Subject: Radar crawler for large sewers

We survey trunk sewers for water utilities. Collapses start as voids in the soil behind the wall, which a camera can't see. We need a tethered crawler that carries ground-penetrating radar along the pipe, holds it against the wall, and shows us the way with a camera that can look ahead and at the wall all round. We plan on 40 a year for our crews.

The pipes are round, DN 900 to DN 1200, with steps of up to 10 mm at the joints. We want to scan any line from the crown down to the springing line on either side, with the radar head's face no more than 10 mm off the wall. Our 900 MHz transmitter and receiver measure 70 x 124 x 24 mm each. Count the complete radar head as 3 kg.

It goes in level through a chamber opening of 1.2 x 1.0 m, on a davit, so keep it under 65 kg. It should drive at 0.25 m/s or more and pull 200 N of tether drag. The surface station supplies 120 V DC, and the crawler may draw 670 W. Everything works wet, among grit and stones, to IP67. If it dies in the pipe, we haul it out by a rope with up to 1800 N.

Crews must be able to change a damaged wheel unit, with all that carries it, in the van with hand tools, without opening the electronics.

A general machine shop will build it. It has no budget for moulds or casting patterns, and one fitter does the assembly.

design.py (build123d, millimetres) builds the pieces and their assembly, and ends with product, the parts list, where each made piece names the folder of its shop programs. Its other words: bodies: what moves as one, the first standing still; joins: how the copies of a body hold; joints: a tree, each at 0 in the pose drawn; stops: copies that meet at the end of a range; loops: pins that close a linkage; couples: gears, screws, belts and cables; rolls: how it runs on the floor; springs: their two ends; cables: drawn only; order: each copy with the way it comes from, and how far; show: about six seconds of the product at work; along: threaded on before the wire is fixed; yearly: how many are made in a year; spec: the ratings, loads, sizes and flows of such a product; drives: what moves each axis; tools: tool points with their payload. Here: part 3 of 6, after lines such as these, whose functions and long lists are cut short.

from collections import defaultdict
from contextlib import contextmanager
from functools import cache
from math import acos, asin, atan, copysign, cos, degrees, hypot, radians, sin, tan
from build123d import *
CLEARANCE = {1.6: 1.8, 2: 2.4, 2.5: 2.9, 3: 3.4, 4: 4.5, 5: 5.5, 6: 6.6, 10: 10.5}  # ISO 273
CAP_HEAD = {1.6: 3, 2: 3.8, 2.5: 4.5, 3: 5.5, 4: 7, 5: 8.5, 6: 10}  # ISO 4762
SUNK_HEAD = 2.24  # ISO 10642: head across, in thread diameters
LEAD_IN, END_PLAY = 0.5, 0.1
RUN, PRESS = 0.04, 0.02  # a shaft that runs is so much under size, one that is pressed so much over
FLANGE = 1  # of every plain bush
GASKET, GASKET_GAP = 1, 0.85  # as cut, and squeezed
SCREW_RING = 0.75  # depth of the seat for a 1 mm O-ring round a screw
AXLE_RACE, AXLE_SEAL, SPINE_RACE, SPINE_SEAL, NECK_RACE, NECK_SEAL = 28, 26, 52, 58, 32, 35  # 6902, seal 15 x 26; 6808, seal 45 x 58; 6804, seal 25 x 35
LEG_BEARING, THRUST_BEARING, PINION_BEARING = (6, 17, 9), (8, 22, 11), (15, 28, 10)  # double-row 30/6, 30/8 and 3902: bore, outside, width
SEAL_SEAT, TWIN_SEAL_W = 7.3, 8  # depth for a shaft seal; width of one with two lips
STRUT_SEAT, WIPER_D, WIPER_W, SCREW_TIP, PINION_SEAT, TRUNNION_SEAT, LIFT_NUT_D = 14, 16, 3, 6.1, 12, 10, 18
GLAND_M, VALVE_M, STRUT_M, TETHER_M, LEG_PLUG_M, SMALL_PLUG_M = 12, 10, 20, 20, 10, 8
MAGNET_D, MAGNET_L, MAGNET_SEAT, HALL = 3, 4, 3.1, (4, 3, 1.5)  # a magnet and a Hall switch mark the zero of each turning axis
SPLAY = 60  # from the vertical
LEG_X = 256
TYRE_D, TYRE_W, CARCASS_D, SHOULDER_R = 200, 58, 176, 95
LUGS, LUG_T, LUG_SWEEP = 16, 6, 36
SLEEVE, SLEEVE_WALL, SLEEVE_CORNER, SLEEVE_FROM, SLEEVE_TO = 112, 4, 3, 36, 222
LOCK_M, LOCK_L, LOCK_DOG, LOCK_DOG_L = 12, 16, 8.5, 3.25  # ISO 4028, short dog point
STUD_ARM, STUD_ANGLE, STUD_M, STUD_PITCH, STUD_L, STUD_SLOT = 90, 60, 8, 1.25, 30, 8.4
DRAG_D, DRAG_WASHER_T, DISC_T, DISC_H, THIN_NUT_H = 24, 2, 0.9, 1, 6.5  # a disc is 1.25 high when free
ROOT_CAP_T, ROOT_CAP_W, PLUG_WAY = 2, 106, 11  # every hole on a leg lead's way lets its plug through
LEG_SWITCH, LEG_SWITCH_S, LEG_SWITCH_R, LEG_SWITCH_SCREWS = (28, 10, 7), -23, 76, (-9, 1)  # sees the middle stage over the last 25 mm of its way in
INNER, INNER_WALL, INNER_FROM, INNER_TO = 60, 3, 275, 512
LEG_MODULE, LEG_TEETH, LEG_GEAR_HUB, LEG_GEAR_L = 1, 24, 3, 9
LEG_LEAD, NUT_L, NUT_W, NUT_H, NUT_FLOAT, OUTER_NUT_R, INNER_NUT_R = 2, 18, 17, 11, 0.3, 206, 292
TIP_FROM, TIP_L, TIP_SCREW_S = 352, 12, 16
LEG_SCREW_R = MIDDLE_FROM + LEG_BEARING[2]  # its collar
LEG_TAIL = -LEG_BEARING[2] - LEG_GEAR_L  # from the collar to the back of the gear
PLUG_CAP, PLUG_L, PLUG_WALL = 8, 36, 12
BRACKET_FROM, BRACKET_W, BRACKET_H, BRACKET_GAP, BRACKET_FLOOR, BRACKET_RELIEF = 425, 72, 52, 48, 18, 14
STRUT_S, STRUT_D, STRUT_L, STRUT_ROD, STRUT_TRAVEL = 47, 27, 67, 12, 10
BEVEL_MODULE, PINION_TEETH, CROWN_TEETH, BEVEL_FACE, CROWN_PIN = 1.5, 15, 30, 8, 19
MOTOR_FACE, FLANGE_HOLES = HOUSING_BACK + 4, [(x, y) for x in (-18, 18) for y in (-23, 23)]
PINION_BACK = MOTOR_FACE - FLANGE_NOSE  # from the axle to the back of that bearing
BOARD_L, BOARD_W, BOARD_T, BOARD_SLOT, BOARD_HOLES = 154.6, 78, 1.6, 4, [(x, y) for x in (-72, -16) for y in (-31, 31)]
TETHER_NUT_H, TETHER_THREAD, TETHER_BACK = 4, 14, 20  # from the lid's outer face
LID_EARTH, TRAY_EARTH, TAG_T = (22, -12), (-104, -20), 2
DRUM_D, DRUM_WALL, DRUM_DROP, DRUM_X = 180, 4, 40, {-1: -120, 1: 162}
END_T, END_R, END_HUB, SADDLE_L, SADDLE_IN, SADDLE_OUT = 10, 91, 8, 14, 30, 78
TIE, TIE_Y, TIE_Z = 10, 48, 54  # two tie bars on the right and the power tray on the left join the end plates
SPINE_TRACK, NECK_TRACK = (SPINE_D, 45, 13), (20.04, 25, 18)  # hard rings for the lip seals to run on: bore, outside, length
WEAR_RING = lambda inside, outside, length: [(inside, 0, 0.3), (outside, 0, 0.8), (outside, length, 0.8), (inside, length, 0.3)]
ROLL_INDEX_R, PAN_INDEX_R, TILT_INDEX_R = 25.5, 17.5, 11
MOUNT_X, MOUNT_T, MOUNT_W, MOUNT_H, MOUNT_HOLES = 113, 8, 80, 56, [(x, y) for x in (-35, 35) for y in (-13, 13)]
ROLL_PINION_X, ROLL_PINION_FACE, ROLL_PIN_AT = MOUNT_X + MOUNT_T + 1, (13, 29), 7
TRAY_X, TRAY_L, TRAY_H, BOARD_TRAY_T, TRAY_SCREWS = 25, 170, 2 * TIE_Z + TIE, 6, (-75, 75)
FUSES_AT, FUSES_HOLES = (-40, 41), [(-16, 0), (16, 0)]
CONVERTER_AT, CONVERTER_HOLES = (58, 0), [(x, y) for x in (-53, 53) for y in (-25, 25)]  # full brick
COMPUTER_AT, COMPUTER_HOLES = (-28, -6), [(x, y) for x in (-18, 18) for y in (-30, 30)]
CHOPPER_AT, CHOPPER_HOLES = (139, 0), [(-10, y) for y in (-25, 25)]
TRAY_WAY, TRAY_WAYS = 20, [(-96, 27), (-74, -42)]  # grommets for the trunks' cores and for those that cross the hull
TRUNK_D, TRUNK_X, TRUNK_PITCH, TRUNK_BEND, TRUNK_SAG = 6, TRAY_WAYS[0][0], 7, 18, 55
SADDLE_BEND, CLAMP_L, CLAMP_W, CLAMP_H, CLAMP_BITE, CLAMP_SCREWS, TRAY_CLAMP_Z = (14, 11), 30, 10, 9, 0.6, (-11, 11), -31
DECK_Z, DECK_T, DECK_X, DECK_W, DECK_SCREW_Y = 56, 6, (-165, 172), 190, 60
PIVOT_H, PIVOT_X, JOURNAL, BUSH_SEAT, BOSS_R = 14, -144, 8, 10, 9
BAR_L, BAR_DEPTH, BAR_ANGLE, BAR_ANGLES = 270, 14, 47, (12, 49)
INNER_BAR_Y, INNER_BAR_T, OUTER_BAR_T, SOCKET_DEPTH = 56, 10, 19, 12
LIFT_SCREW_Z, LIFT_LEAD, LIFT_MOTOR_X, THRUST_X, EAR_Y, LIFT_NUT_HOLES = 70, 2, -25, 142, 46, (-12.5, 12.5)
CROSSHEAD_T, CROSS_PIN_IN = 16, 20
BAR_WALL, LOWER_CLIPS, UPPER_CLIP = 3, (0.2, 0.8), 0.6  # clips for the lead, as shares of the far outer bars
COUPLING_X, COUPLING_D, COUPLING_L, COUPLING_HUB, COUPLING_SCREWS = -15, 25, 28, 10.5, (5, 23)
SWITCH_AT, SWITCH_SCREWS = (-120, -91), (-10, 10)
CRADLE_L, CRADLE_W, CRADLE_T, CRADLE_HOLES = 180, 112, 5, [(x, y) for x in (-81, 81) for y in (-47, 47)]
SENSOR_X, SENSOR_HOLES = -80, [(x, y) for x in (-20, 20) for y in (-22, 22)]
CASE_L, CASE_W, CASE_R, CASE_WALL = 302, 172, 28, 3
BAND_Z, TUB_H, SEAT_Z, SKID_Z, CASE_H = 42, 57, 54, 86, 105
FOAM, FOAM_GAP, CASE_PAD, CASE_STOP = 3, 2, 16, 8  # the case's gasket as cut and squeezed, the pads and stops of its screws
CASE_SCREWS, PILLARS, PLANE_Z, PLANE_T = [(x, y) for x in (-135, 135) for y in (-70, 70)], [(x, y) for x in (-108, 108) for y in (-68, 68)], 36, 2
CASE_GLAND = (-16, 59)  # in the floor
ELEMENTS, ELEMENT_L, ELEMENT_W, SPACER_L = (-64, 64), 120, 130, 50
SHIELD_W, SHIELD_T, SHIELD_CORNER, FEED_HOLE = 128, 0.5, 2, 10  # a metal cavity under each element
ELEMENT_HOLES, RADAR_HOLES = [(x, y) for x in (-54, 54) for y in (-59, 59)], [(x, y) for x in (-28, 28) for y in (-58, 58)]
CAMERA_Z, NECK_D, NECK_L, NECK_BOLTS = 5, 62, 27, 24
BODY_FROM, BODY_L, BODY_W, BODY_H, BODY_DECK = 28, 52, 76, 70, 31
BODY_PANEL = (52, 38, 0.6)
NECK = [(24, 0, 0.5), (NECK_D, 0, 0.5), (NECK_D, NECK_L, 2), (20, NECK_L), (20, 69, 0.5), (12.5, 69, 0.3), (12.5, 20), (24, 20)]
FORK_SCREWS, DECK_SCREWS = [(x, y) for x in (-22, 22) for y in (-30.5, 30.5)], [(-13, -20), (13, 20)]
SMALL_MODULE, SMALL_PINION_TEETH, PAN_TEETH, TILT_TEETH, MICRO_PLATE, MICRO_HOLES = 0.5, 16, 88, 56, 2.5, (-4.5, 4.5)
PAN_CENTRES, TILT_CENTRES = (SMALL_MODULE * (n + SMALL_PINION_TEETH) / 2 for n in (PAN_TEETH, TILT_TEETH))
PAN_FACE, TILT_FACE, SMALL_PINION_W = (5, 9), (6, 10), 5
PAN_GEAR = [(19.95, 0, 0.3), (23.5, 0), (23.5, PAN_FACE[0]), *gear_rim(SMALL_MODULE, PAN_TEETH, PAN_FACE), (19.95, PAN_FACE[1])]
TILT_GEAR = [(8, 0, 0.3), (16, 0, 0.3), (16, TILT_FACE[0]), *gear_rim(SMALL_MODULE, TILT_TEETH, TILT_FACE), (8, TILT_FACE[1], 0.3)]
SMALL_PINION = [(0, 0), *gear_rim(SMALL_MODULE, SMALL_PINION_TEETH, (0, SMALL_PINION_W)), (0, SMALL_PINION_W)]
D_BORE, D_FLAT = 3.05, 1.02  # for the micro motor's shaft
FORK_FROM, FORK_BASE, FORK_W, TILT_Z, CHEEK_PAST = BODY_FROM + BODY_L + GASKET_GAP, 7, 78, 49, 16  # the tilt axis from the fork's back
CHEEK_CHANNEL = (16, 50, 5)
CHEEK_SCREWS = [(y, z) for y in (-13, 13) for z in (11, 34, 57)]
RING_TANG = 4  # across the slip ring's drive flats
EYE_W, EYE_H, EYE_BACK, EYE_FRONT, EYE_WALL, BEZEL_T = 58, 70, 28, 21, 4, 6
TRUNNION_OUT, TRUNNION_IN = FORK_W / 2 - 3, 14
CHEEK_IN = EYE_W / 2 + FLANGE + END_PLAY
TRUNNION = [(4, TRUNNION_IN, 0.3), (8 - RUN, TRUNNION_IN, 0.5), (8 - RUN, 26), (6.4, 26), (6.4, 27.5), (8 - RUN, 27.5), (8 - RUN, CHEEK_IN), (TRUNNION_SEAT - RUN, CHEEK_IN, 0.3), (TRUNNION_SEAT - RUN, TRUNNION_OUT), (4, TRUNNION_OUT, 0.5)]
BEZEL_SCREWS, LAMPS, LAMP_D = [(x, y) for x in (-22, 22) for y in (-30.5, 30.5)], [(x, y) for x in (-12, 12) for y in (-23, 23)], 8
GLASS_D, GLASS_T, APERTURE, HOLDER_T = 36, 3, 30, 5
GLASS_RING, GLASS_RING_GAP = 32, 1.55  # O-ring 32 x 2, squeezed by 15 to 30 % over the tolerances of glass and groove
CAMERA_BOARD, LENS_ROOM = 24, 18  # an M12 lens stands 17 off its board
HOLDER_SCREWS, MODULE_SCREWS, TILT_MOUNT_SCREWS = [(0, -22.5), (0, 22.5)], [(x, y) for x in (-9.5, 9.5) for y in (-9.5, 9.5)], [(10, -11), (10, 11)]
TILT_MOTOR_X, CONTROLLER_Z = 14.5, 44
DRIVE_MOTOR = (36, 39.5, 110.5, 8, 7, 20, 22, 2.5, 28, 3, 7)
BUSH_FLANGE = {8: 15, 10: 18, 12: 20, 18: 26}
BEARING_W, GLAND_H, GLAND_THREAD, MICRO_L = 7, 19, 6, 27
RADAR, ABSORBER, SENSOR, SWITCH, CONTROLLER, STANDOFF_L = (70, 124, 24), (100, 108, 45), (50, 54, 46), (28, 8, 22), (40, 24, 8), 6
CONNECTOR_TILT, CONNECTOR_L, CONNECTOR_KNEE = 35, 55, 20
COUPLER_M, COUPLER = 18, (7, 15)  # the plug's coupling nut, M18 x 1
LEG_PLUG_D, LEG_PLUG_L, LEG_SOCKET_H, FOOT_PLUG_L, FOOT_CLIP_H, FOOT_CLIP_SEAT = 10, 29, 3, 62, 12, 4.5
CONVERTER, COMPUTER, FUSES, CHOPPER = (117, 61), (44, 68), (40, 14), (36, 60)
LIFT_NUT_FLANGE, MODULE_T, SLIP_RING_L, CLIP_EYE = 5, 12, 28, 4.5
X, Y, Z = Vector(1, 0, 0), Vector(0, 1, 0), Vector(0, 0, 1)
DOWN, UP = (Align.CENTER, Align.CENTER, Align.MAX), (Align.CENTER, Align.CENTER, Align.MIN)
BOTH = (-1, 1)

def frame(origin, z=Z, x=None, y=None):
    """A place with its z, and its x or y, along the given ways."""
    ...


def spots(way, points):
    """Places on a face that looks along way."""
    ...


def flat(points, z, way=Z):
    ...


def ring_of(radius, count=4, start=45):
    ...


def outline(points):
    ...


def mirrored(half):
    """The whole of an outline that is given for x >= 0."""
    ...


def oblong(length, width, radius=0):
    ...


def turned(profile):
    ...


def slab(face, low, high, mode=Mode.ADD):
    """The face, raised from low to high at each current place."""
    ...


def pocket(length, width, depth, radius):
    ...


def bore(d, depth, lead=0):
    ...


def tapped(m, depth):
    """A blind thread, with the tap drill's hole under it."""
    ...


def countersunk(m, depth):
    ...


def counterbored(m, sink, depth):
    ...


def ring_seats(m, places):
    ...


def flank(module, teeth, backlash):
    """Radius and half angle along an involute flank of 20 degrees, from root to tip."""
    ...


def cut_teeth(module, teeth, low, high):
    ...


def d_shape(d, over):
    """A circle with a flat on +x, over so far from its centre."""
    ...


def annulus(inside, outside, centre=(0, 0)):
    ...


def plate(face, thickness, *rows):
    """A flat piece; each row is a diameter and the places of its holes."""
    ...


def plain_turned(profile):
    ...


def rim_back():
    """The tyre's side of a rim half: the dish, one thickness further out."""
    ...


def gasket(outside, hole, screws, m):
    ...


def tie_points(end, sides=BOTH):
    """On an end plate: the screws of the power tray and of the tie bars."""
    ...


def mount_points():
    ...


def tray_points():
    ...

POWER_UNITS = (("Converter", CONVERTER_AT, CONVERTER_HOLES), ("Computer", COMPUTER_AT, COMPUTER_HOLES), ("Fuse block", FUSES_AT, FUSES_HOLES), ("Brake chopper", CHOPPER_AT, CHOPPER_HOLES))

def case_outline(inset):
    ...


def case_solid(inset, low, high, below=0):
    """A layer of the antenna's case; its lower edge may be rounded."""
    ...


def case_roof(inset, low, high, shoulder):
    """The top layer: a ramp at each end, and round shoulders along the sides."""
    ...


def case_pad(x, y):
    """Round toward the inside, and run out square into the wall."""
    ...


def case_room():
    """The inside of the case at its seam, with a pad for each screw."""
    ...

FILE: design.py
@cache
def make_antenna_tub():
    with BuildPart() as part:
        add(case_solid(2.5, 0, BAND_Z, below=14))
        add(case_solid(0, BAND_Z, TUB_H))
        add(case_solid(2.5 + CASE_WALL, CASE_WALL, BAND_Z - 4, below=11), mode=Mode.SUBTRACT)
        slab(case_room(), BAND_Z - 4, TUB_H, Mode.SUBTRACT)
        slab(case_outline(1.3), SEAT_Z, TUB_H, Mode.SUBTRACT)
        with Locations(*flat(PILLARS, 2)):
            Cylinder(4.5, PLANE_Z - 2, align=UP)
        with Locations(*flat(CRADLE_HOLES, 0)):
            Cylinder(7, 11.5, align=UP)
        with Locations(*flat(PILLARS, PLANE_Z)):  # holes for heat-set inserts
            bore(4, 8)
        with Locations(*flat(CASE_SCREWS, SEAT_Z)):
            bore(5, 9)
        with Locations(*flat(CRADLE_HOLES, 0, -Z)):
            bore(6, 9)
        with Locations(*flat([CASE_GLAND], 0, -Z)):
            bore(GLAND_M + 0.5, CASE_WALL)
        with Locations(*[frame(way * (size / 2 - 2.5) + Z * 30, way, y=Z) for way, size in ((X, CASE_L), (-X, CASE_L), (Y, CASE_W), (-Y, CASE_W))]):  # marks of the antenna's middle
            pocket(2.5, 14, 1.5, 0)
        with Locations(*[frame((0, side * (CASE_W / 2 - 22), 0), -Z, x=X) for side in BOTH]):
            pocket(2.5, 10, 1, 0)
    return part.part


@cache
def make_antenna_gasket():
    """Closed-cell foam, soft enough for four screws and for the scatter of the printed faces."""
    with BuildPart() as part:
        slab(case_outline(1.7), 0, FOAM)
        slab(case_room(), 0, FOAM, Mode.SUBTRACT)
        with Locations(*flat(CASE_SCREWS, FOAM)):
            bore(CASE_STOP + 0.4, FOAM)
    return part.part


@cache
def make_antenna_cover():
    """In the tub's frame, like the skid."""
    low, top = SEAT_Z + FOAM_GAP, CASE_H - 4.3
    with BuildPart() as part:
        add(case_solid(1.7, low, SKID_Z - 1))
        add(case_roof(3.3, SKID_Z - 1, top, 8.7))
        with BuildPart(mode=Mode.SUBTRACT):
            add(case_roof(5.5, low, top - 2.7, 6.5))
            for x, y in CASE_SCREWS:  # screw columns
                slab(case_pad(x, y), low, top, Mode.SUBTRACT)
        with Locations(*flat(CASE_SCREWS, SEAT_Z)):
            Cylinder(CASE_STOP / 2, FOAM_GAP, align=UP)
        with Locations(*flat(CASE_SCREWS, top)):
            counterbored(4, top - low - 4, top - SEAT_Z)
        with Locations(*[frame((end * (CASE_L / 2 - 1.7), 0, SKID_Z - 3.7), Y * -end, x=X * end) for end in BOTH]):  # barbs for the skid's tabs
            slab(outline([(-1, 0), (1, 0), (1, 0.6), (0, 2.4), (-1, 2.4)]), -15, 15)
    return part.part


@cache
def make_antenna_skid():
    """A wear cap that snaps over the cover."""
    with BuildPart() as part:
        add(case_roof(0, SKID_Z, CASE_H, 12))
        add(case_roof(3, SKID_Z, CASE_H - 4.3, 7.5), mode=Mode.SUBTRACT)
        with Locations(*[frame((end * (CASE_L / 2 - 1.4), 0, SKID_Z), X * end, y=Z) for end in BOTH]):
            slab(outline(mirrored([(27, -8, 2), (33, 4)])), 0, 2)
            slab(outline(mirrored([(16.5, -3.8), (16.5, -0.6)])), 0, 2, Mode.SUBTRACT)
    return part.part


def per_element(points):
    return [(x + middle, y) for middle in ELEMENTS for x, y in points]


@cache
def make_ground_plane():
    with BuildPart() as part:
        slab(oblong(260, 150, 20), 0, PLANE_T)
        with Locations(*flat(PILLARS + per_element(ELEMENT_HOLES + RADAR_HOLES), PLANE_T)):
            bore(CLEARANCE[3], PLANE_T)
        with Locations(*flat(per_element([(0, 0)]), PLANE_T)):
            bore(FEED_HOLE, PLANE_T)
    return part.part


@cache
def make_element_shield():
    """A folded tray; its bends have an inside radius of one thickness."""
    with BuildPart() as part:
        for plane, span, length in ((Plane.XZ, ELEMENT_L, SHIELD_W), (Plane.YZ, SHIELD_W, ELEMENT_L)):
            wall = [(span / 2, 0, 2 * SHIELD_T), (span / 2, SPACER_L), (span / 2 - SHIELD_T, SPACER_L), (span / 2 - SHIELD_T, SHIELD_T, SHIELD_T)]
            with BuildSketch(plane):
                add(outline(mirrored(wall)))
            extrude(amount=length / 2 - SHIELD_CORNER, both=True)
        with Locations(*flat(ELEMENT_HOLES + RADAR_HOLES, SHIELD_T)):
            bore(CLEARANCE[3], SHIELD_T)
        with Locations((0, 0, SHIELD_T)):
            bore(FEED_HOLE, SHIELD_T)
    return part.part


@cache
def make_element_board():
    with BuildPart() as part:
        slab(oblong(ELEMENT_L, ELEMENT_W), 0, BOARD_T)
        with Locations(*flat(ELEMENT_HOLES, BOARD_T)):
            bore(3.2, BOARD_T)
    return part.part


# ================================================================ Camera
@cache
def make_camera_neck():
    with BuildPart() as part:
        turned(NECK)
        with Locations(*flat(ring_of(NECK_BOLTS), 0, -Z)):
            tapped(4, 9.5)
    return part.part


@cache
def make_neck_ring():
    return plain_turned(WEAR_RING(*NECK_TRACK))


def body_cavity():
    return oblong(BODY_W - 8, BODY_H - 18, 5.5)


@cache
def make_camera_body():
    with BuildPart() as part:
        slab(oblong(BODY_W, BODY_H, 5), 0, BODY_L)
        slab(body_cavity(), BODY_DECK, BODY_L, Mode.SUBTRACT)
        with Locations(*[(side * (BODY_W / 2 - 4 - 7), 0, BODY_DECK) for side in BOTH]):  # the roll motor lies in one of them
            pocket(14, BODY_H - 18, BODY_DECK - 3, 5.5)
        with Locations(frame((0, 0, 0), -Z)):
            bore(NECK_SEAL, SEAL_SEAT, LEAD_IN)  # shaft seal 25 x 35 x 7
        with Locations((0, 0, BODY_DECK)):
            bore(NECK_RACE, 14, LEAD_IN)  # two 6804
            bore(28, BODY_DECK)
        with Locations(*flat(DECK_SCREWS, BODY_DECK)):
            tapped(3, 7)
        with Locations(*flat(FORK_SCREWS, BODY_L)):
            tapped(3, 7)
        with Locations(*[frame((side * BODY_W / 2, 0, BODY_L / 2), X * side, x=Y) for side in BOTH]):
            pocket(*BODY_PANEL, 5.5)
    return part.part


@cache
def make_body_gasket():
    return gasket(oblong(BODY_W, BODY_H, 5), body_cavity(), FORK_SCREWS, 3)


@cache
def make_pan_plate():  # carries the roll motor and keeps the bearings in
    with BuildPart() as part:
        slab(outline([(33, -12, 3), (33, 12, 3), (20, 25, 3), (-20, 25, 3), (-20, -25, 3), (20, -25, 3)]), 0, MICRO_PLATE)
        with Locations((0, 0, MICRO_PLATE)):
            bore(29, MICRO_PLATE)
        with Locations(*flat(DECK_SCREWS, MICRO_PLATE)):
            bore(CLEARANCE[3], MICRO_PLATE)
        with Locations((PAN_CENTRES, 0, MICRO_PLATE)):
            bore(4.2, MICRO_PLATE)
        with Locations(*flat([(PAN_CENTRES, y) for y in MICRO_HOLES], MICRO_PLATE)):
            bore(CLEARANCE[1.6], MICRO_PLATE)
    return part.part


@cache
def make_pan_gear():
    with BuildPart() as part:
        turned(PAN_GEAR)
        cut_teeth(SMALL_MODULE, PAN_TEETH, *PAN_FACE)
        with Locations((-PAN_INDEX_R, 0, PAN_FACE[1])):
            bore(MAGNET_SEAT, MAGNET_L)
    return part.part


@cache
def make_tilt_gear():
    with BuildPart() as part:
        turned(TILT_GEAR)
        cut_teeth(SMALL_MODULE, TILT_TEETH, *TILT_FACE)
        with Locations((-TILT_INDEX_R, 0, TILT_FACE[1])):
            bore(MAGNET_SEAT, MAGNET_L)
        with Locations(frame((8, 0, 3), X)):
            bore(3, 8)
    return part.part


@cache
def make_camera_pinion():
    with BuildPart() as part:
        turned(SMALL_PINION)
        cut_teeth(SMALL_MODULE, SMALL_PINION_TEETH, 0, SMALL_PINION_W)
        slab(d_shape(D_BORE, D_FLAT), 0, SMALL_PINION_W, Mode.SUBTRACT)
    return part.part


def cheek_spots(reach):
    return [frame((side * reach, y, z), X * side) for side in BOTH for y, z in CHEEK_SCREWS]


@cache
def make_camera_fork():
    length = TILT_Z + CHEEK_PAST
    with BuildPart() as part:
        Box(FORK_W, BODY_H, length, align=UP)
        with Locations((0, 0, length)):
            pocket(2 * CHEEK_IN, BODY_H, length - FORK_BASE, 0)
        with Locations(*flat(FORK_SCREWS, FORK_BASE)):
            countersunk(3, FORK_BASE)
        with Locations(frame((0, 0, 0), -Z, x=X)):
            pocket(10, RING_TANG + 0.1, 4, 1.6)  # turns the slip ring's rotor
        with Locations(*[frame((side * FORK_W / 2, 0, TILT_Z), X * side, y=Z) for side in BOTH]):  # the wires' way under the cheek covers
            bore(TRUNNION_SEAT, FORK_W / 2 - CHEEK_IN)
            with Locations((0, -16)):
                pocket(*CHEEK_CHANNEL[:2], FORK_W / 2 - TRUNNION_OUT, CHEEK_CHANNEL[2])
            with Locations((0, -28)):
                pocket(16, 26, 6.5, 5)
        with Locations(*flat([(side * 33.5, 0) for side in BOTH], 0, -Z)):
            bore(4, 12)
        with Locations(*cheek_spots(FORK_W / 2)):
            tapped(3, 6.5)
    return part.part


def cheek_outline():
    return oblong(60, 58, 4).moved(Pos(0, 34))


@cache
def make_cheek_gasket():
    return gasket(cheek_outline(), oblong(*CHEEK_CHANNEL).moved(Pos(0, TILT_Z - 16)), CHEEK_SCREWS, 3)


@cache
def make_cheek_cover():
    with BuildPart() as part:
        slab(cheek_outline(), 0, 2)
        with Locations(*flat(CHEEK_SCREWS, 2)):
            bore(CLEARANCE[3], 2)
    return part.part


@cache
def make_trunnion():
    return plain_turned(TRUNNION)


def eye_cavity():
    return oblong(EYE_W - 2 * EYE_WALL, EYE_H - 17, 5.5)


@cache
def make_camera_head():
    """The tilt axis runs on x."""
    with BuildPart() as part:
        with BuildSketch(Plane.YZ):
            add(outline(mirrored([(EYE_H / 2, -EYE_BACK, 12), (EYE_H / 2, EYE_FRONT)])))
        extrude(amount=EYE_W / 2, both=True)
        slab(eye_cavity(), EYE_WALL - EYE_BACK, EYE_FRONT, Mode.SUBTRACT)
        with Locations(*[frame((side * EYE_W / 2, 0, 0), X * side) for side in BOTH]):
            bore(BUSH_SEAT, EYE_WALL, 0.3)
        with Locations(*flat(BEZEL_SCREWS, EYE_FRONT)):
            tapped(3, 7)
        with Locations(*flat(TILT_MOUNT_SCREWS, -EYE_BACK, -Z)):
            countersunk(3, EYE_WALL)
        ring_seats(3, flat(TILT_MOUNT_SCREWS, EYE_WALL - EYE_BACK))
    return part.part


@cache
def make_head_gasket():
    return gasket(oblong(EYE_W, EYE_H), eye_cavity(), BEZEL_SCREWS, 3)


@cache
def make_tilt_mount():  # in the head's frame
    floor = EYE_WALL - EYE_BACK
    with BuildPart() as part:
        with Locations(((5 + TILT_MOTOR_X + MICRO_PLATE) / 2, 0, floor)):
            Box(TILT_MOTOR_X + MICRO_PLATE - 5, 30, 13, align=UP)
        with Locations(frame((5, 0, floor + 6.5), -X, y=Z)):
            pocket(13, 13, TILT_MOTOR_X - 5, 0)
        with Locations(frame((TILT_MOTOR_X + MICRO_PLATE, 0, -TILT_CENTRES), X, x=Y)):
            bore(4.2, MICRO_PLATE)
            with Locations(*[(y, 0) for y in MICRO_HOLES]):
                bore(CLEARANCE[1.6], MICRO_PLATE)
        with Locations(*flat(TILT_MOUNT_SCREWS, floor, -Z)):
            tapped(3, 7.5)
    return part.part


@cache
def make_bezel():
    with BuildPart() as part:
        slab(oblong(EYE_W, EYE_H, 2), 0, BEZEL_T)
        with Locations((0, 0, BEZEL_T)):
            bore(APERTURE, BEZEL_T, 1)
        with Locations(frame((0, 0, 0), -Z)):
            bore(GLASS_D + 1, GLASS_T + 0.2)
        slab(annulus(GLASS_RING / 2 - 0.1, (GLASS_D + 1) / 2), GLASS_T, GLASS_T + GLASS_RING_GAP, Mode.SUBTRACT)
        with Locations(*flat(LAMPS, BEZEL_T)):
            bore(LAMP_D, BEZEL_T, 0.3)
        with Locations(*flat(BEZEL_SCREWS, BEZEL_T)):
            countersunk(3, BEZEL_T)
        with Locations(*flat(HOLDER_SCREWS, 0, -Z)):
            tapped(2, 4)
    return part.part


@cache
def make_lens_holder():  # presses the window onto its O-ring
    quarter = [(17, 17, 2), (5, 17, 2), (5, 25.5, 3)]
    with BuildPart() as part:
        slab(outline(mirrored([(x, -y, r) for x, y, r in quarter[::-1]] + quarter)), 0, HOLDER_T)
        slab(oblong(CAMERA_BOARD, CAMERA_BOARD, 2), HOLDER_T - LENS_ROOM, 0)
        with Locations((0, 0, HOLDER_T)):
            bore(18, LENS_ROOM)
        with Locations(*flat(HOLDER_SCREWS, HOLDER_T)):
            bore(CLEARANCE[2], HOLDER_T)
        with Locations(*flat(MODULE_SCREWS, HOLDER_T - LENS_ROOM, -Z)):
            tapped(2, 5.5)
    return part.part


# ================================================================ Bought parts
def hexagon(across, low, high, mode=Mode.ADD):
    slab(outline(ring_of(across / 2 / cos(radians(30)), 6, 0)), low, high, mode)


def shank(m, length):
    return [(0, -length), (m, -length, 0.1 * m)]


@cache
def make_cap_screw(m, length):
    with BuildPart() as part:
        turned(shank(m, length) + [(m, 0), (CAP_HEAD[m], 0), (CAP_HEAD[m], m, 0.1 * m), (0, m)])
        hexagon(0.8 * m, 0.45 * m, m, Mode.SUBTRACT)
    return part.part


@cache
def make_countersunk_screw(m, length):
    with BuildPart() as part:
        turned(shank(m, length) + [(m, (1 - SUNK_HEAD) * m / 2), (SUNK_HEAD * m, 0), (0, 0)])
        hexagon(0.63 * m, -0.45 * m, 0, Mode.SUBTRACT)
    return part.part


@cache
def make_button_screw(m, length):
    with BuildPart() as part:
        turned(shank(m, length) + [(m, 0), (1.9 * m, 0), (1.9 * m, 0.1 * m), (1.5 * m, 0.35 * m), (0.8 * m, 0.55 * m), (0, 0.55 * m)])
        hexagon(0.63 * m, 0.15 * m, m, Mode.SUBTRACT)
    return part.part


@cache
def make_hexagon_screw(m, length):
    with BuildPart() as part:
        turned(shank(m, length) + [(m, 0), (0, 0)])
        hexagon(1.6 * m, 0, 0.7 * m)
    return part.part


@cache
def make_hip_stud():
    """The knurl under its head is drawn as a band."""
    knurl = STUD_M + 4 * PRESS
    return plain_turned(shank(STUD_M, STUD_L) + [(STUD_M, -SLEEVE_WALL), (knurl, -SLEEVE_WALL), (knurl, 0), (13, 0), (13, 2, 0.5), (0, 2)])


@cache
def make_disc_spring():
    """As it is pressed."""
    return plain_turned([(8.2, DISC_H - DISC_T), (16, 0), (16, DISC_T), (8.2, DISC_H)])


@cache
def make_pin(d, length):
    return plain_turned([(0, 0), (d, 0, d / 20), (d, length, d / 20), (0, length)])


@cache
def make_set_screw(m, length):
    with BuildPart() as part:
        turned(shank(m, length) + [(m, 0), (0, 0)])
        hexagon(0.5 * m, -0.5 * m, 0, Mode.SUBTRACT)
    return part.part


@cache
def make_nut(m, across, height):
    with BuildPart() as part:
        hexagon(across, 0, height)
        Cylinder(m / 2, height, align=UP, mode=Mode.SUBTRACT)
    return part.part


@cache
def make_thin_lock_nut():
    with BuildPart() as part:
        turned([(0, 0), (11.6, 0), (11.6, 0.5), (12.5, 0.5), (12.5, THIN_NUT_H, 1), (0, THIN_NUT_H)])
        hexagon(13, 0.5, THIN_NUT_H - 1.5)
        Cylinder(STUD_M / 2, THIN_NUT_H, align=UP, mode=Mode.SUBTRACT)
    return part.part


@cache
def make_ring(inside, outside, low, high):
    """A washer, an insert or a bearing's ring."""
    return plain_turned([(inside, low), (outside, low), (outside, high), (inside, high)])


def make_inner_ring(d, outside, width=BEARING_W):
    return make_ring(d, d + 0.32 * (outside - d), 0, width)


def make_outer_ring(d, outside, width=BEARING_W):
    return make_ring(d + 0.32 * (outside - d) + 0.6, outside, 0, width)


@cache
def make_grooved_pin(length, start, end):
    """The crests beside its grooves, from start to end, are drawn as a band."""
    d, crests = JOURNAL, JOURNAL + 2 * PRESS
    return plain_turned([(0, 0), (d, 0, 0.6), (d, start), (crests, start), (crests, end), (d, end), (d, length, 0.6), (0, length)])


@cache
def make_key(width, height, length):
    with BuildPart() as part:
        slab(oblong(length, width, width / 2), 0, height)
    return part.part


@cache
def make_spring_pin(d, length):
    with BuildPart() as part:
        turned([(0.6 * d, -length / 2), (d, -length / 2, 0.4), (d, length / 2, 0.4), (0.6 * d, length / 2)])
        with Locations((0, -d / 2, 0)):
            Box(0.5, d, length, mode=Mode.SUBTRACT)
    return part.part


@cache
def make_bush(d, length):
    """The bore is drawn as it is after pressing in."""
    return plain_turned([(d + 0.03, FLANGE - length), (d + 2, FLANGE - length, 0.4), (d + 2, 0), (BUSH_FLANGE[d], 0), (BUSH_FLANGE[d], FLANGE), (d + 0.03, FLANGE, 0.3)])


@cache
def make_o_ring(inside, cord):
    with BuildPart() as part:
        Torus((inside + cord) / 2, cord / 2)
    return part.part


@cache
def make_shaft_seal(d, outside):
    """Its air side lies on z = 0."""
    return plain_turned([(outside, 0, 0.4), (outside, BEARING_W, 0.4), (outside - 2.8, BEARING_W), (outside - 2.8, 2), (d + 4.2, 2), (d + 4.2, 6.6), (d + 3.2, 6.6), (d, 5), (d + 3, 2), (d + 3, 0)])


@cache
def make_twin_seal(d, outside):
    """Two sprung lips, back to back: one keeps the gas in, one the water out."""
    half = [(outside, 4, 0.4), (outside - 2.8, 4), (outside - 2.8, 0.7), (d + 4.2, 0.7), (d + 4.2, 3.8), (d + 2.4, 3.8), (d, 2.8), (d + 2.4, 0.7)]
    return plain_turned([(size, TWIN_SEAL_W / 2 + way * z, *c) for way in BOTH for size, z, *c in half[::way]])


@cache
def make_rod_wiper():
    return plain_turned([(13, 0), (WIPER_D, 0, 0.3), (WIPER_D, WIPER_W), (STRUT_ROD - RUN, WIPER_W), (13, 1.5)])


@cache
def make_coupling():
    """Its two hubs and the disc that slides between them are drawn as one."""
    with BuildPart() as part:
        Cylinder(COUPLING_D / 2, COUPLING_L, align=UP)
        slab(annulus(COUPLING_D / 2 - 0.5, COUPLING_D), COUPLING_HUB, COUPLING_L - COUPLING_HUB, Mode.SUBTRACT)
        with Locations(frame((0, 0, 0), -Z), frame((0, 0, COUPLING_L))):
            bore(DRIVE_MOTOR[3], COUPLING_HUB)
        with Locations(*coupling_spots(COUPLING_D / 2)):
            bore(4, COUPLING_D / 2)
    return part.part


def coupling_spots(radius):
    return spots(Y, [(0, radius, z) for z in COUPLING_SCREWS])


@cache
def make_gland():
    with BuildPart() as part:
        turned([(6.5, -GLAND_THREAD), (12, -GLAND_THREAD, 0.7), (12, 12), (13.5, 12), (13.5, GLAND_H, 2.5), (6.5, GLAND_H)])
        hexagon(14, 0, 4.6)
        hexagon(14, 5.6, 12)
        Cylinder(3.25, GLAND_H, align=UP, mode=Mode.SUBTRACT)
    return part.part


@cache
def make_socket():
    with BuildPart() as part:
        turned(shank(12, GLAND_THREAD) + [(12, 0), (15, 0), (15, 8), (20, 8, 0.5), (20, 13, 0.5), (17, 13), (17, 15), (20, 15, 0.5), (20, 24, 1.5), (0, 24)])
        hexagon(19, 0, 5)
        with Locations((0, 0, 24)):
            bore(14, 2)
        with Locations(*flat(ring_of(4.5, 7) + [(0, 0)], 22)):
            bore(1.6, 4)
    return part.part


@cache
def make_angled_plug(m, d, height, outlet, reach):
    """Its cable leaves along +y."""
    with BuildPart() as part:
        turned(shank(m, GLAND_THREAD) + [(m, 0), (d - 1, 0), (d - 1, 5), (d, 5, 0.3), (d, height, 0.5), (0, height)])
        hexagon(d + 1, 0, 3)
        with Locations(frame((0, 0, outlet), Y)):
            Cylinder(0.42 * d, reach, align=UP)
    return part.part


@cache
def make_leg_socket():
    with BuildPart() as part:
        turned(shank(LEG_PLUG_M, GLAND_THREAD) + [(LEG_PLUG_M, 0), (0, 0)])
        hexagon(12, 0, LEG_SOCKET_H)
        with Locations((0, 0, LEG_SOCKET_H)):
            bore(7, 7)
    return part.part


@cache
def make_leg_plug():
    """Its shoulder lies on z = 0."""
    return plain_turned([(0, -6.5), (7, -6.5, 0.3), (7, 0), (LEG_PLUG_D, 0, 0.3), (LEG_PLUG_D, 18, 0.5), (8, 18), (8, 22), (5, LEG_PLUG_L), (0, LEG_PLUG_L)])


@cache
def make_foot_plug():
    """A plug in its cable socket, drawn as one."""
    half = [(9, 0.5), (LEG_PLUG_D, 0.5), (LEG_PLUG_D, 21, 0.5), (8, 21), (8, 24), (5, FOOT_PLUG_L / 2), (0, FOOT_PLUG_L / 2)]
    return plain_turned([(d, -z, *c) for d, z, *c in half[::-1]] + half)


@cache
def make_foot_clip():
    """It holds the plug along y."""
    with BuildPart() as part:
        Box(LEG_PLUG_D + 3, 10, FOOT_CLIP_H + 3, align=UP)
        with Locations(frame((0, 5, FOOT_CLIP_H), Y)):
            bore(LEG_PLUG_D, 10)
        with Locations((0, 0, FOOT_CLIP_H)):
            counterbored(3, FOOT_CLIP_H - FOOT_CLIP_SEAT, FOOT_CLIP_H)
    return part.part


@cache
def make_gas_valve():
    with BuildPart() as part:
        turned(shank(10, 8) + [(10, 0), (7.7, 0), (7.7, 9), (10, 9), (10, 19, 1), (0, 19)])
        hexagon(13, 0, 5)
    return part.part


def make_tether_connector():
    with BuildPart() as part:
        turned([(0, -TETHER_BACK), (14, -TETHER_BACK), (14, -TETHER_THREAD), (TETHER_M, -TETHER_THREAD, 1), (TETHER_M, 0), (COUPLER_M, 0), (COUPLER_M, COUPLER[1], 0.5), (0, COUPLER[1])])
        hexagon(26, 0, COUPLER[0])
    return part.part


def make_tether_plug():
    with BuildPart() as part:
        turned([(0, COUPLER[0]), (22, COUPLER[0]), (22, CONNECTOR_KNEE), (0, CONNECTOR_KNEE)])
        with Locations(Location((0, 0, CONNECTOR_KNEE), (-CONNECTOR_TILT, 0, 0))):
            Sphere(12)
            Cylinder(11, CONNECTOR_L, align=UP)
            with Locations((0, 0, CONNECTOR_L)):
                Cylinder(13, 16, align=DOWN)
                bore(16, 10)
        with Locations(frame((0, 0, COUPLER[0]), -Z)):
            bore(COUPLER_M, COUPLER[1] - COUPLER[0] + 1)
    return part.part


@cache
def make_lock_screw():
    """The shoulder behind its dog lies on z = 0."""
    top = LOCK_L - LOCK_DOG_L
    with BuildPart() as part:
        turned([(0, -LOCK_DOG_L), (LOCK_DOG, -LOCK_DOG_L, 0.3), (LOCK_DOG, 0), (LOCK_M, 0, 0.8), (LOCK_M, top, 0.8), (0, top)])
        hexagon(6, top - 4.8, top, Mode.SUBTRACT)
    return part.part


@cache
def make_earth_tag():
    """With its toothed washer; the barrel points along +x."""
    with BuildPart() as part:
        Cylinder(4, TAG_T, align=UP)
        with Locations((7, 0, 0)):
            Box(10, 3.6, TAG_T, align=UP)
        with Locations((0, 0, TAG_T)):
            bore(4.3, TAG_T)
    return part.part


@cache
def make_edge_clip(across):
    """Grips the outer wall of a scissor bar, in that bar's frame; its eye lies along the bar or across it."""
    top, face = BAR_DEPTH / 2, OUTER_BAR_T
    hook = [(-4, face), (top, face), (top, face - BAR_WALL), (0, face - BAR_WALL), (0, face - BAR_WALL - 1.5), (top + 1.5, face - BAR_WALL - 1.5), (top + 1.5, face + 1.5), (-4, face + 1.5)]
    with BuildPart() as part:
        with BuildSketch(Plane.YZ):
            add(outline(hook))
        extrude(amount=5, both=True)
        with Locations(frame((0, 0, face + CLIP_EYE), Y if across else X)):
            Cylinder(3.8, 5)
            Cylinder(2.6, 10, mode=Mode.SUBTRACT)
    return part.part


@cache
def make_deck_clip():
    """Grips the deck's edge, which lies on y = 0; its eye stands upright."""
    with BuildPart() as part:
        with Locations((0, -3)):
            Box(10, 9, DECK_T + 3)
        with Locations((0, -5)):
            Box(10, 10, DECK_T, mode=Mode.SUBTRACT)
        with Locations((0, CLIP_EYE)):
            Cylinder(3.8, DECK_T)
            Cylinder(2.6, DECK_T, mode=Mode.SUBTRACT)
    return part.part


def split_grommet(profile):
    """Slit down one side, to go round a lead that has its plug on."""
    with BuildPart() as part:
        turned(profile)
        Box(PLUG_WAY, 0.3, 100, align=(Align.MIN, Align.CENTER, Align.CENTER), mode=Mode.SUBTRACT)
    return part.part


@cache
def make_lead_sleeve():
    length = BRACKET_FLOOR + INNER_WALL + PLUG_WALL + 1
    return split_grommet([(3, -length), (PLUG_WAY - 0.1, -length), (PLUG_WAY - 0.1, 0), (14, 0), (14, 1.5), (3, 1.5, 0.7)])


@cache
def make_lead_grommet():
    return split_grommet([(3, -ROOT_CAP_T - 1.5), (12.5, -ROOT_CAP_T - 1.5, 1), (12.5, -ROOT_CAP_T), (PLUG_WAY, -ROOT_CAP_T), (PLUG_WAY, 0), (14, 0), (14, 2, 1), (3, 2)])


@cache
def make_tray_grommet():
    inside, lip = TRAY_WAY - 4, TRAY_WAY + 1.5
    return plain_turned([(inside, -TIE - 1.5, 1), (lip, -TIE - 1.5, 1), (lip, -TIE), (TRAY_WAY, -TIE), (TRAY_WAY, 0), (TRAY_WAY + 4, 0), (TRAY_WAY + 4, 1.5, 1), (inside, 1.5, 1)])


@cache
def make_motor_case(sizes):
    """Its face lies on z = 0, the shaft points to +z."""
    d, gearbox, length, shaft, _, _, pilot, pilot_h, circle, thread, deep = sizes
    with BuildPart() as part:
        turned([(0, -length), (d - 3, -length, 1), (d - 3, 14 - length), (d - 0.4, 14 - length, 0.5), (d - 0.4, -gearbox), (d, -gearbox), (d, 0, 0.4), (pilot, 0), (pilot, pilot_h), (shaft + 0.2, pilot_h), (shaft + 0.2, -deep), (0, -deep)])
        with Locations(*flat(ring_of(circle / 2), 0)):
            bore(thread, deep)
    return part.part


def flat_on_shaft(over, d, low, high):
    with Locations((over, 0, low)):
        Box(d, d, high - low, align=UP, mode=Mode.SUBTRACT)


@cache
def make_motor_shaft(sizes):
    _, _, _, shaft, over, length, _, pilot_h, _, _, deep = sizes
    with BuildPart() as part:
        turned([(0, -deep), (shaft - 0.02, -deep), (shaft - 0.02, length, 0.4), (0, length)])
        if over < shaft:
            flat_on_shaft(over, shaft, pilot_h + 2.5, length)
        else:  # cross-drilled
            with Locations(frame((0, shaft / 2, ROLL_PINION_X - MOUNT_X + ROLL_PIN_AT), Y)):
                bore(4, shaft)
    return part.part


@cache
def make_micro_case():
    with BuildPart() as part:
        Box(12, 10, 9, align=DOWN)
        slab((Face(Wire.make_circle(6)) & oblong(13, 10)).face(), -MICRO_L, -9)
        Cylinder(2, 0.8, align=UP)
        Cylinder(1.53, 8, mode=Mode.SUBTRACT)
        with Locations(*flat([(x, 0) for x in MICRO_HOLES], 0)):
            bore(1.6, 2)
    return part.part


@cache
def make_micro_shaft():
    with BuildPart() as part:
        turned([(0, -4), (3, -4), (3, 10, 0.2), (0, 10)])
        flat_on_shaft(2.5, 3, 1, 10)
    return part.part

@cache
def make_leg_screw():
    """Tr8 x 2, with its collar's face on z = 0; the tail has a flat for the gear, and M5 for its lock nut."""
    collar, thread = 2.5, TIP_FROM - 0.5 - LEG_SCREW_R
    with BuildPart() as part:
        turned([(0, LEG_TAIL - 7.5), (5, LEG_TAIL - 7.5, 0.4), (5, LEG_TAIL - 0.5), (4, LEG_TAIL - 0.5), (4, LEG_TAIL + 0.5), (5.98, LEG_TAIL + 0.5), (5.98, 0),
                (9, 0), (9, collar), (8, collar), (8, thread), (5.98, thread), (5.98, thread + 10, 0.5), (0, thread + 10)])
        flat_on_shaft(5.5, 6, LEG_TAIL + 0.5, LEG_TAIL + LEG_GEAR_L + 0.5)
    return part.part


@cache
def make_leg_nut():
    with BuildPart() as part:
        with Locations(frame((0, 0, 0), X, x=Y)):
            slab(oblong(NUT_W, NUT_L, 1.6), -NUT_H / 2, NUT_H / 2)
        Cylinder(4.05, NUT_L, mode=Mode.SUBTRACT)
    return part.part


@cache
def make_lift_screw():
    """Tr12 x 2, with its thrust shoulder on z = 0, and M8 for its lock nut."""
    tail, nut = COUPLING_X + COUPLING_L - COUPLING_HUB + 0.5 - THRUST_X, THRUST_BEARING[2]
    with BuildPart() as part:
        turned([(0, tail), (7.98, tail, 0.3), (7.98, tail + 10.5), (12, tail + 10.5, 0.5), (12, 0), (8, 0), (8, nut - 1), (6.4, nut - 1), (6.4, nut + 0.5), (8, nut + 0.5), (8, nut + 9, 0.7), (0, nut + 9)])
        flat_on_shaft(7, 8, tail, tail + 10)
    return part.part


@cache
def make_lift_nut():
    with BuildPart() as part:
        turned([(12.1, 1 - CROSSHEAD_T), (18 - RUN, 1 - CROSSHEAD_T, 0.5), (18 - RUN, 0), (32, 0), (32, LIFT_NUT_FLANGE, 0.5), (12.1, LIFT_NUT_FLANGE)])
        with Locations(*flat([(x, 0) for x in LIFT_NUT_HOLES], LIFT_NUT_FLANGE)):
            bore(CLEARANCE[4], LIFT_NUT_FLANGE)
    return part.part


def bevel_teeth(teeth, mate, bore_d, hub_d, hub_end):
    """A straight bevel gear under its apex, which lies on the origin; the first tooth is on +x."""
    cone, pitch = atan(teeth / mate), Vector(teeth, 0, -mate) * (BEVEL_MODULE / 2)
    tipward, inner = Vector(cos(cone), 0, sin(cone)), 1 - BEVEL_FACE / pitch.length
    virtual = teeth / cos(cone)
    side = [(r * cos(radians(a)) - BEVEL_MODULE * virtual / 2, r * sin(radians(a))) for r, a in flank(BEVEL_MODULE, virtual, 0.15)]
    side = [(side[0][0] - 0.3, side[0][1])] + side[1:]
    heel = [pitch + tipward * h + Y * t for h, t in side + [(h, -t) for h, t in side[::-1]]]
    root, rim = pitch - tipward * 1.25 * BEVEL_MODULE, pitch - tipward * 2.5 * BEVEL_MODULE
    back = [(2 * rim.X, rim.Z), (hub_d, rim.Z)] if 2 * rim.X > hub_d + 1 else [(hub_d, root.Z)]
    turned([(bore_d, root.Z * inner), (2 * root.X * inner, root.Z * inner), (2 * root.X, root.Z), *back, (hub_d, hub_end, 0.3), (bore_d, hub_end)])
    with PolarLocations(0, teeth):
        add(Solid.make_loft([Wire.make_polygon([p * k for p in heel]) for k in (0.995, inner + 0.005)], ruled=True))


@cache
def make_bevel_pinion():
    """It runs in its own bearing; the motor's shaft slides in its D bore and gives it torque only."""
    hub, shoulder, back = PINION_BEARING[0] + PRESS / 2, PINION_BEARING[2] - PINION_BACK, 6 - MOTOR_FACE
    with BuildPart() as part:
        bevel_teeth(PINION_TEETH, CROWN_TEETH, DRIVE_MOTOR[3] + 0.1, hub, back)
        slab(annulus(6, 9), shoulder, shoulder + 1)
        with Locations((DRIVE_MOTOR[4] - DRIVE_MOTOR[3] / 2 + 1.05, 0, back)):
            Box(2, 6, 15, align=UP)
    return part.part


@cache
def make_bevel_crown():
    with BuildPart() as part:
        bevel_teeth(CROWN_TEETH, PINION_TEETH, 17, 26, -CROWN_PIN - 6)
        with Locations(frame((13, 0, -CROWN_PIN), X)):
            bore(4, 26)
    return part.part


@cache
def make_tyre():
    """Chevron lugs, staggered from side to side."""
    _, wall, corner, lip = rim_back()
    carcass, half = CARCASS_D / 2, TYRE_W / 2
    both_sides = lambda points: points + [(r, -z, *c) for r, z, *c in points[::-1] if z]
    lug = [(-LUG_T / 2 - 1, half + 1), (LUG_SWEEP - LUG_T, -3), (LUG_SWEEP + LUG_T / 2, -3), (LUG_T / 2 + 1, half + 1)]
    with BuildPart() as part:
        for k in range(2 * LUGS):
            with BuildSketch(Plane.YZ.rotated((0, 0, k * 180 / LUGS)).offset(carcass - 28)):
                Polygon(*[(y, z * (-1) ** k) for y, z in lug][::(-1) ** k], align=None)
        extrude(amount=44)
        with BuildSketch(Plane.XZ):
            with BuildLine():
                Polyline(*both_sides([(SHOULDER_R, half), (carcass - 8, half), (carcass - 16, half - 5)]))
                ThreePointArc((SHOULDER_R, half), (TYRE_D / 2, 0), (SHOULDER_R, -half))
            make_face()
        revolve(axis=Axis.Z, mode=Mode.INTERSECT)
        with BuildSketch(Plane.XZ):
            add(outline(both_sides([wall[:2], corner, lip, (lip[0] + 0.5, half - 2), (carcass, half - 2, 18)])))
        revolve(axis=Axis.Z)
    return part.part


def unit_box(size, holes, d, depth):
    """A unit that stands on z = 0, with holes in its top."""
    slab(oblong(*size[:2], 2), 0, size[2])
    with Locations(*flat(holes, size[2])):
        bore(d, depth)


@cache
def make_converter():
    with BuildPart() as part:
        unit_box((*CONVERTER, MODULE_T), CONVERTER_HOLES, CLEARANCE[3], MODULE_T)
    return part.part


@cache
def make_computer():
    with BuildPart() as part:
        unit_box((*COMPUTER, MODULE_T), COMPUTER_HOLES, CLEARANCE[3], MODULE_T)
    return part.part


@cache
def make_fuse_block():
    with BuildPart() as part:
        unit_box((*FUSES, MODULE_T), FUSES_HOLES, CLEARANCE[3], MODULE_T)
    return part.part


@cache
def make_brake_chopper():
    with BuildPart() as part:
        unit_box((*CHOPPER, MODULE_T), CHOPPER_HOLES, CLEARANCE[3], MODULE_T)
    return part.part


@cache
def make_radar_box():
    with BuildPart() as part:
        unit_box(RADAR, RADAR_HOLES, 3, 8)
    return part.part


@cache
def make_absorber():
    with BuildPart() as part:
        unit_box(ABSORBER, [(0, 0)], FEED_HOLE, ABSORBER[2])
    return part.part


@cache
def make_float_sensor():
    with BuildPart() as part:
        unit_box(SENSOR, SENSOR_HOLES, 4, 8)
    return part.part


@cache
def make_leg_switch():
    return plate(oblong(*LEG_SWITCH[:2], 1), LEG_SWITCH[2], (3, [(x, 0) for x in LEG_SWITCH_SCREWS]))


@cache
def make_potted_unit(length, width, height):
    return plate(oblong(length, width, height / 8), height)


@cache
def make_home_switch():
    with BuildPart() as part:
        unit_box(SWITCH, [(x, 0) for x in SWITCH_SCREWS], 3, 8)
        with Locations(frame((0, SWITCH[1] / 2, SWITCH[2] / 2), Y, x=X)), GridLocations(22, 16, 2, 2):  # the sunk screws of its cover
            bore(2.5, 1.2)
    return part.part


@cache
def make_standoff():
    with BuildPart() as part:
        hexagon(5.5, 0, STANDOFF_L)
        Cylinder(1.5, 6, align=DOWN)
        with Locations((0, 0, STANDOFF_L)):
            bore(3, STANDOFF_L - 1)
    return part.part


@cache
def make_spacer():
    with BuildPart() as part:
        hexagon(5.5, 0, SPACER_L)
        with Locations(frame((0, 0, 0), -Z), frame((0, 0, SPACER_L))):
            bore(3, 8)
    return part.part


@cache
def make_slip_ring_stator():
    return plain_turned([(0, -SLIP_RING_L), (12.4, -SLIP_RING_L, 0.5), (12.4, 0), (14, 0), (14, 1), (6.1, 1), (6.1, -10), (0, -10)])


@cache
def make_slip_ring_rotor():
    with BuildPart() as part:
        turned([(0, -10), (5.9, -10), (5.9, 15, 0.5), (0, 15)])
        with Locations(*[(0, side * (RING_TANG / 2 + 1), 11) for side in BOTH]):
            Box(6, 2, 4, align=UP, mode=Mode.SUBTRACT)
    return part.part


@cache
def make_window():
    return plain_turned([(0, 0), (GLASS_D, 0, 0.3), (GLASS_D, GLASS_T, 0.3), (0, GLASS_T)])


@cache
def make_camera_module():
    """Its board's front lies on z = 0."""
    with BuildPart() as part:
        slab(oblong(CAMERA_BOARD, CAMERA_BOARD, 1), -BOARD_T, 0)
        slab(oblong(8, 12), -BOARD_T - 3.5, -BOARD_T)
        turned([(0, 0), (16, 0), (16, 9), (12, 9), (12, 13), (14, 13), (14, LENS_ROOM - 1, 0.5), (11, LENS_ROOM - 1), (8, LENS_ROOM - 2), (0, LENS_ROOM - 1.5)])
        with Locations(*flat(MODULE_SCREWS, 0)):
            bore(CLEARANCE[2], BOARD_T)
    return part.part


@cache
def make_lamp():
    return plain_turned([(0, -3), (5, -3), (5, 0), (LAMP_D - 0.1, 0), (LAMP_D - 0.1, BEZEL_T, 0.5), (0, BEZEL_T)])


# ================================================================ Assembly
PLACES, BODIES = defaultdict(list), defaultdict(list)
JOINS, JOINTS, STOPS, LOOPS, COUPLES, SPRINGS, DRIVES, WHEELS, CABLES = ([] for _ in range(9))
SCREWS = {"Cap screw": "ISO4762", "Countersunk screw": "ISO10642", "Button screw": "ISO7380", "Set screw": "ISO4026", "Hexagon screw": "ISO4017"}
CAP_SCREW, SUNK_SCREW, BUTTON_SCREW, SET_SCREW, HEXAGON_SCREW = SCREWS
HERE, FLIPPED = Location(), Rot(180, 0, 0)
SQUEEZED = Pos(0, 0, (GASKET_GAP - GASKET) / 2)


def point(place, p=(0, 0, 0)):
    return [round(v, 3) for v in (place * Pos(*p)).position]


def heading(place, way):
    return [round(v, 6) for v in (place * Pos(*way)).position - place.position]


class Bench:
    """Puts pieces together in a frame of its own, and notes their places, their bodies and their order."""

    def __init__(self, place, body):
        self.place, self.body, self.steps = place, body, []

    def at(self, place=HERE, body=None):
        """The same bench, in another frame or on another body."""
        bench = Bench(self.place * place, body or self.body)
        bench.steps = self.steps
        return bench

    def copy(self, name, place, body=None):
        PLACES[name].append(self.place * place)
        BODIES[body or self.body].append(f"{name}-{len(PLACES[name])}")
        return BODIES[body or self.body][-1]

    def put(self, name, place=HERE, way=Z, travel=30, body=None, join=None):
        """One copy, or a list of them; each comes along the way, in its own frame. join: (other copy, how)."""
        copies = []
        for p in place if isinstance(place, list) else [place]:
            copies.append(self.copy(name, p, body))
            step, last = {"put": [copies[-1]], "from": heading(self.place * p, way), "travel": travel}, self.steps[-1] if self.steps else {}
            if len(copies) > 1 and last.get("from") == step["from"]:
                last["put"] += step["put"]
            else:
                self.steps.append(step if self.steps else {"put": step["put"]})
            JOINS.extend([[copies[-1], *join]] if join else [])
        return copies if isinstance(place, list) else copies[0]

    def put_round(self, name, place, moves, body=None):
        """One copy that comes by several moves, listed from its place outward in this bench's frame."""
        copy = self.copy(name, place, body)
        self.steps.append({"put": [copy], "path": [heading(self.place, move) for move in moves]})
        return copy

    def unit(self, parts, way=Z, travel=30):
        """The parts (name, place, body) of one bought unit, in one step; the way is in the first one's frame."""
        copies = [self.copy(*part) for part in parts]
        self.steps.append({"put": copies, "from": heading(self.place * parts[0][1], way), "travel": travel})
        return copies

    def screws(self, kind, m, length, places, sink=0, body=None):
        return self.put(f"{kind} M{m}x{length}", [p * Pos(0, 0, -sink) for p in places], travel=length + 5, body=body)

    def bushes(self, d, length, places, seat):
        return self.put(f"Bush {d}x{length}", places, travel=length + 5, join=(seat, "press"))

    def bearing(self, name, place, way, inner, outer):
        return self.unit([(f"{name} inner ring", place, inner), (f"{name} outer ring", place, outer)], way, 40)

    def motor(self, name, place, way, travel, rotor):
        return self.unit([(name, place, None), (f"{name} shaft", place, rotor)], way, travel)

    @contextmanager
    def group(self, name, way, travel, place=HERE, body=None):
        """What is built aside and then comes along the way, in this bench's frame; without a travel, the way is a list of moves."""
        aside = Bench(self.place * place, body or self.body)
        yield aside
        moves = {"from": heading(self.place, way), "travel": travel} if travel else {"path": [heading(self.place, move) for move in way]}
        self.steps += [{"group": name, "steps": aside.steps}, {"put": ["@" + name], **moves}]

    def joint(self, name, kind, on, at, axis, **more):
        JOINTS.append({"name": name, "type": kind, "on": on, "moves": more.pop("moves", name), "at": point(self.place, at), "axis": heading(self.place, axis), **more})

    def spring(self, name, place, sizes, first, second, way=Z, travel=60):
        copy = self.put(name, place, way, travel, first)
        SPRINGS.append({"copy": copy, "from": [first, point(self.place * place)], "to": [second, point(self.place * place, (0, 0, sizes["fitted_length"]))]})

    def via(self, p, way, body=None):
        return [body or self.body, point(self.place, p), heading(self.place, way)]


def couple(follows, drive, ratio, follower, driver, **more):
    COUPLES.append({"follows": follows, "drive": drive, "ratio": ratio, "between": [follower, driver], **more})


def drive(joint, motor, rated, peak, speed, **more):
    DRIVES.append({"joint": joint, "by": motor, "rated": rated, "peak": peak, "speed": speed, **more})


def end_frame(end):
    """z runs along the pipe away from the hull, y is up."""
    return frame((0, 0, 0), X * end, x=Y * end)


def leg_frame(end, side):
    return frame((end * LEG_X, 0, 0), (0, side * sin(radians(SPLAY)), -cos(radians(SPLAY))), x=X * end)


def lifted(points, z):
    return [Pos(x, y, z) for x, y in points]


def fit_earth(bench):
    bench.put("Earth tag")
    bench.screws(CAP_SCREW, 4, 6, [Pos(0, 0, TAG_T)])


# ---- Hull
def fit_hull_end(bench, end):
    """The end plate with its bearing and O-rings."""
    end_plate = bench.put("Hull front" if end < 0 else "Hull rear")
    _, outer = bench.bearing("Spine bearing", Pos(0, 0, -END_HUB), -Z, "chassis", "hull")
    JOINS.append([outer, end_plate, "press"])
    bench.put("O-ring 174x2", Pos(0, -DRUM_DROP, 0.75), -Z)
    bench.put("O-ring 5x1", lifted(tie_points(end) + mount_points() * (end > 0), SCREW_RING / 2), -Z)
    return end_plate


def fit_spine_seal(bench, spine, end_plate):
    """Ring and seal go on after the bearing, and are renewed from outside."""
    bench.put("Spine ring", Pos(0, 0, BEARING_W - END_HUB), travel=80, body="chassis", join=(spine, "glue"))  # retaining compound, which also seals
    bench.put("Spine seal", Pos(0, 0, END_T - TWIN_SEAL_W), travel=80, join=(end_plate, "press"))


SADDLE_PLACE, POWER_TRAY_PLACE = frame((TRUNK_X, 0, 0), X, x=Z), frame((0, -TIE_Y - TIE / 2, -DRUM_DROP), -Y, x=X)


def fit_trunk_clamp(bench, screw_length):
    bench.put("Trunk clamp")
    bench.screws(SUNK_SCREW, 3, screw_length, lifted([(x, 0) for x in CLAMP_SCREWS], CLAMP_H))


def fit_power_tray(bench):
    tray = bench.at(POWER_TRAY_PLACE)
    tray.put("Power tray")
    tray.put("Tray grommet", lifted(TRAY_WAYS, 0))
    for name, at, holes in POWER_UNITS:
        tray.put(name, Pos(*at))
        tray.at(Pos(*at)).screws(CAP_SCREW, 3, 20, lifted(holes, MODULE_T))
    fit_earth(tray.at(Location((*TRAY_EARTH, 0), (0, 0, 90))))
    fit_trunk_clamp(tray.at(frame((TRUNK_X, TRAY_CLAMP_Z + DRUM_DROP, -TIE), -Z, x=X)), 16)


def fit_board_tray(bench):
    """Two tie bars with the tray between them."""
    tray = bench.at(frame((TRAY_X, TIE_Y - TIE / 2, -DRUM_DROP), Y, x=X))
    tray.put("Board tray")
    bench.put("Tie bar", [frame((DRUM_X[-1], y, z), X, x=Y) for y, z in tie_points(1, [1])], X)
    tray.screws(CAP_SCREW, 4, 12, flat(tray_points(), -BOARD_TRAY_T, -Z))
    board = tray.at(Rot(0, 0, 180))  # its sockets face the front
    board.put("Standoff", lifted(BOARD_HOLES, 0))
    board.put("Driver board", Pos(0, 0, STANDOFF_L))
    board.screws(BUTTON_SCREW, 3, 6, lifted(BOARD_HOLES, STANDOFF_L + BOARD_T))
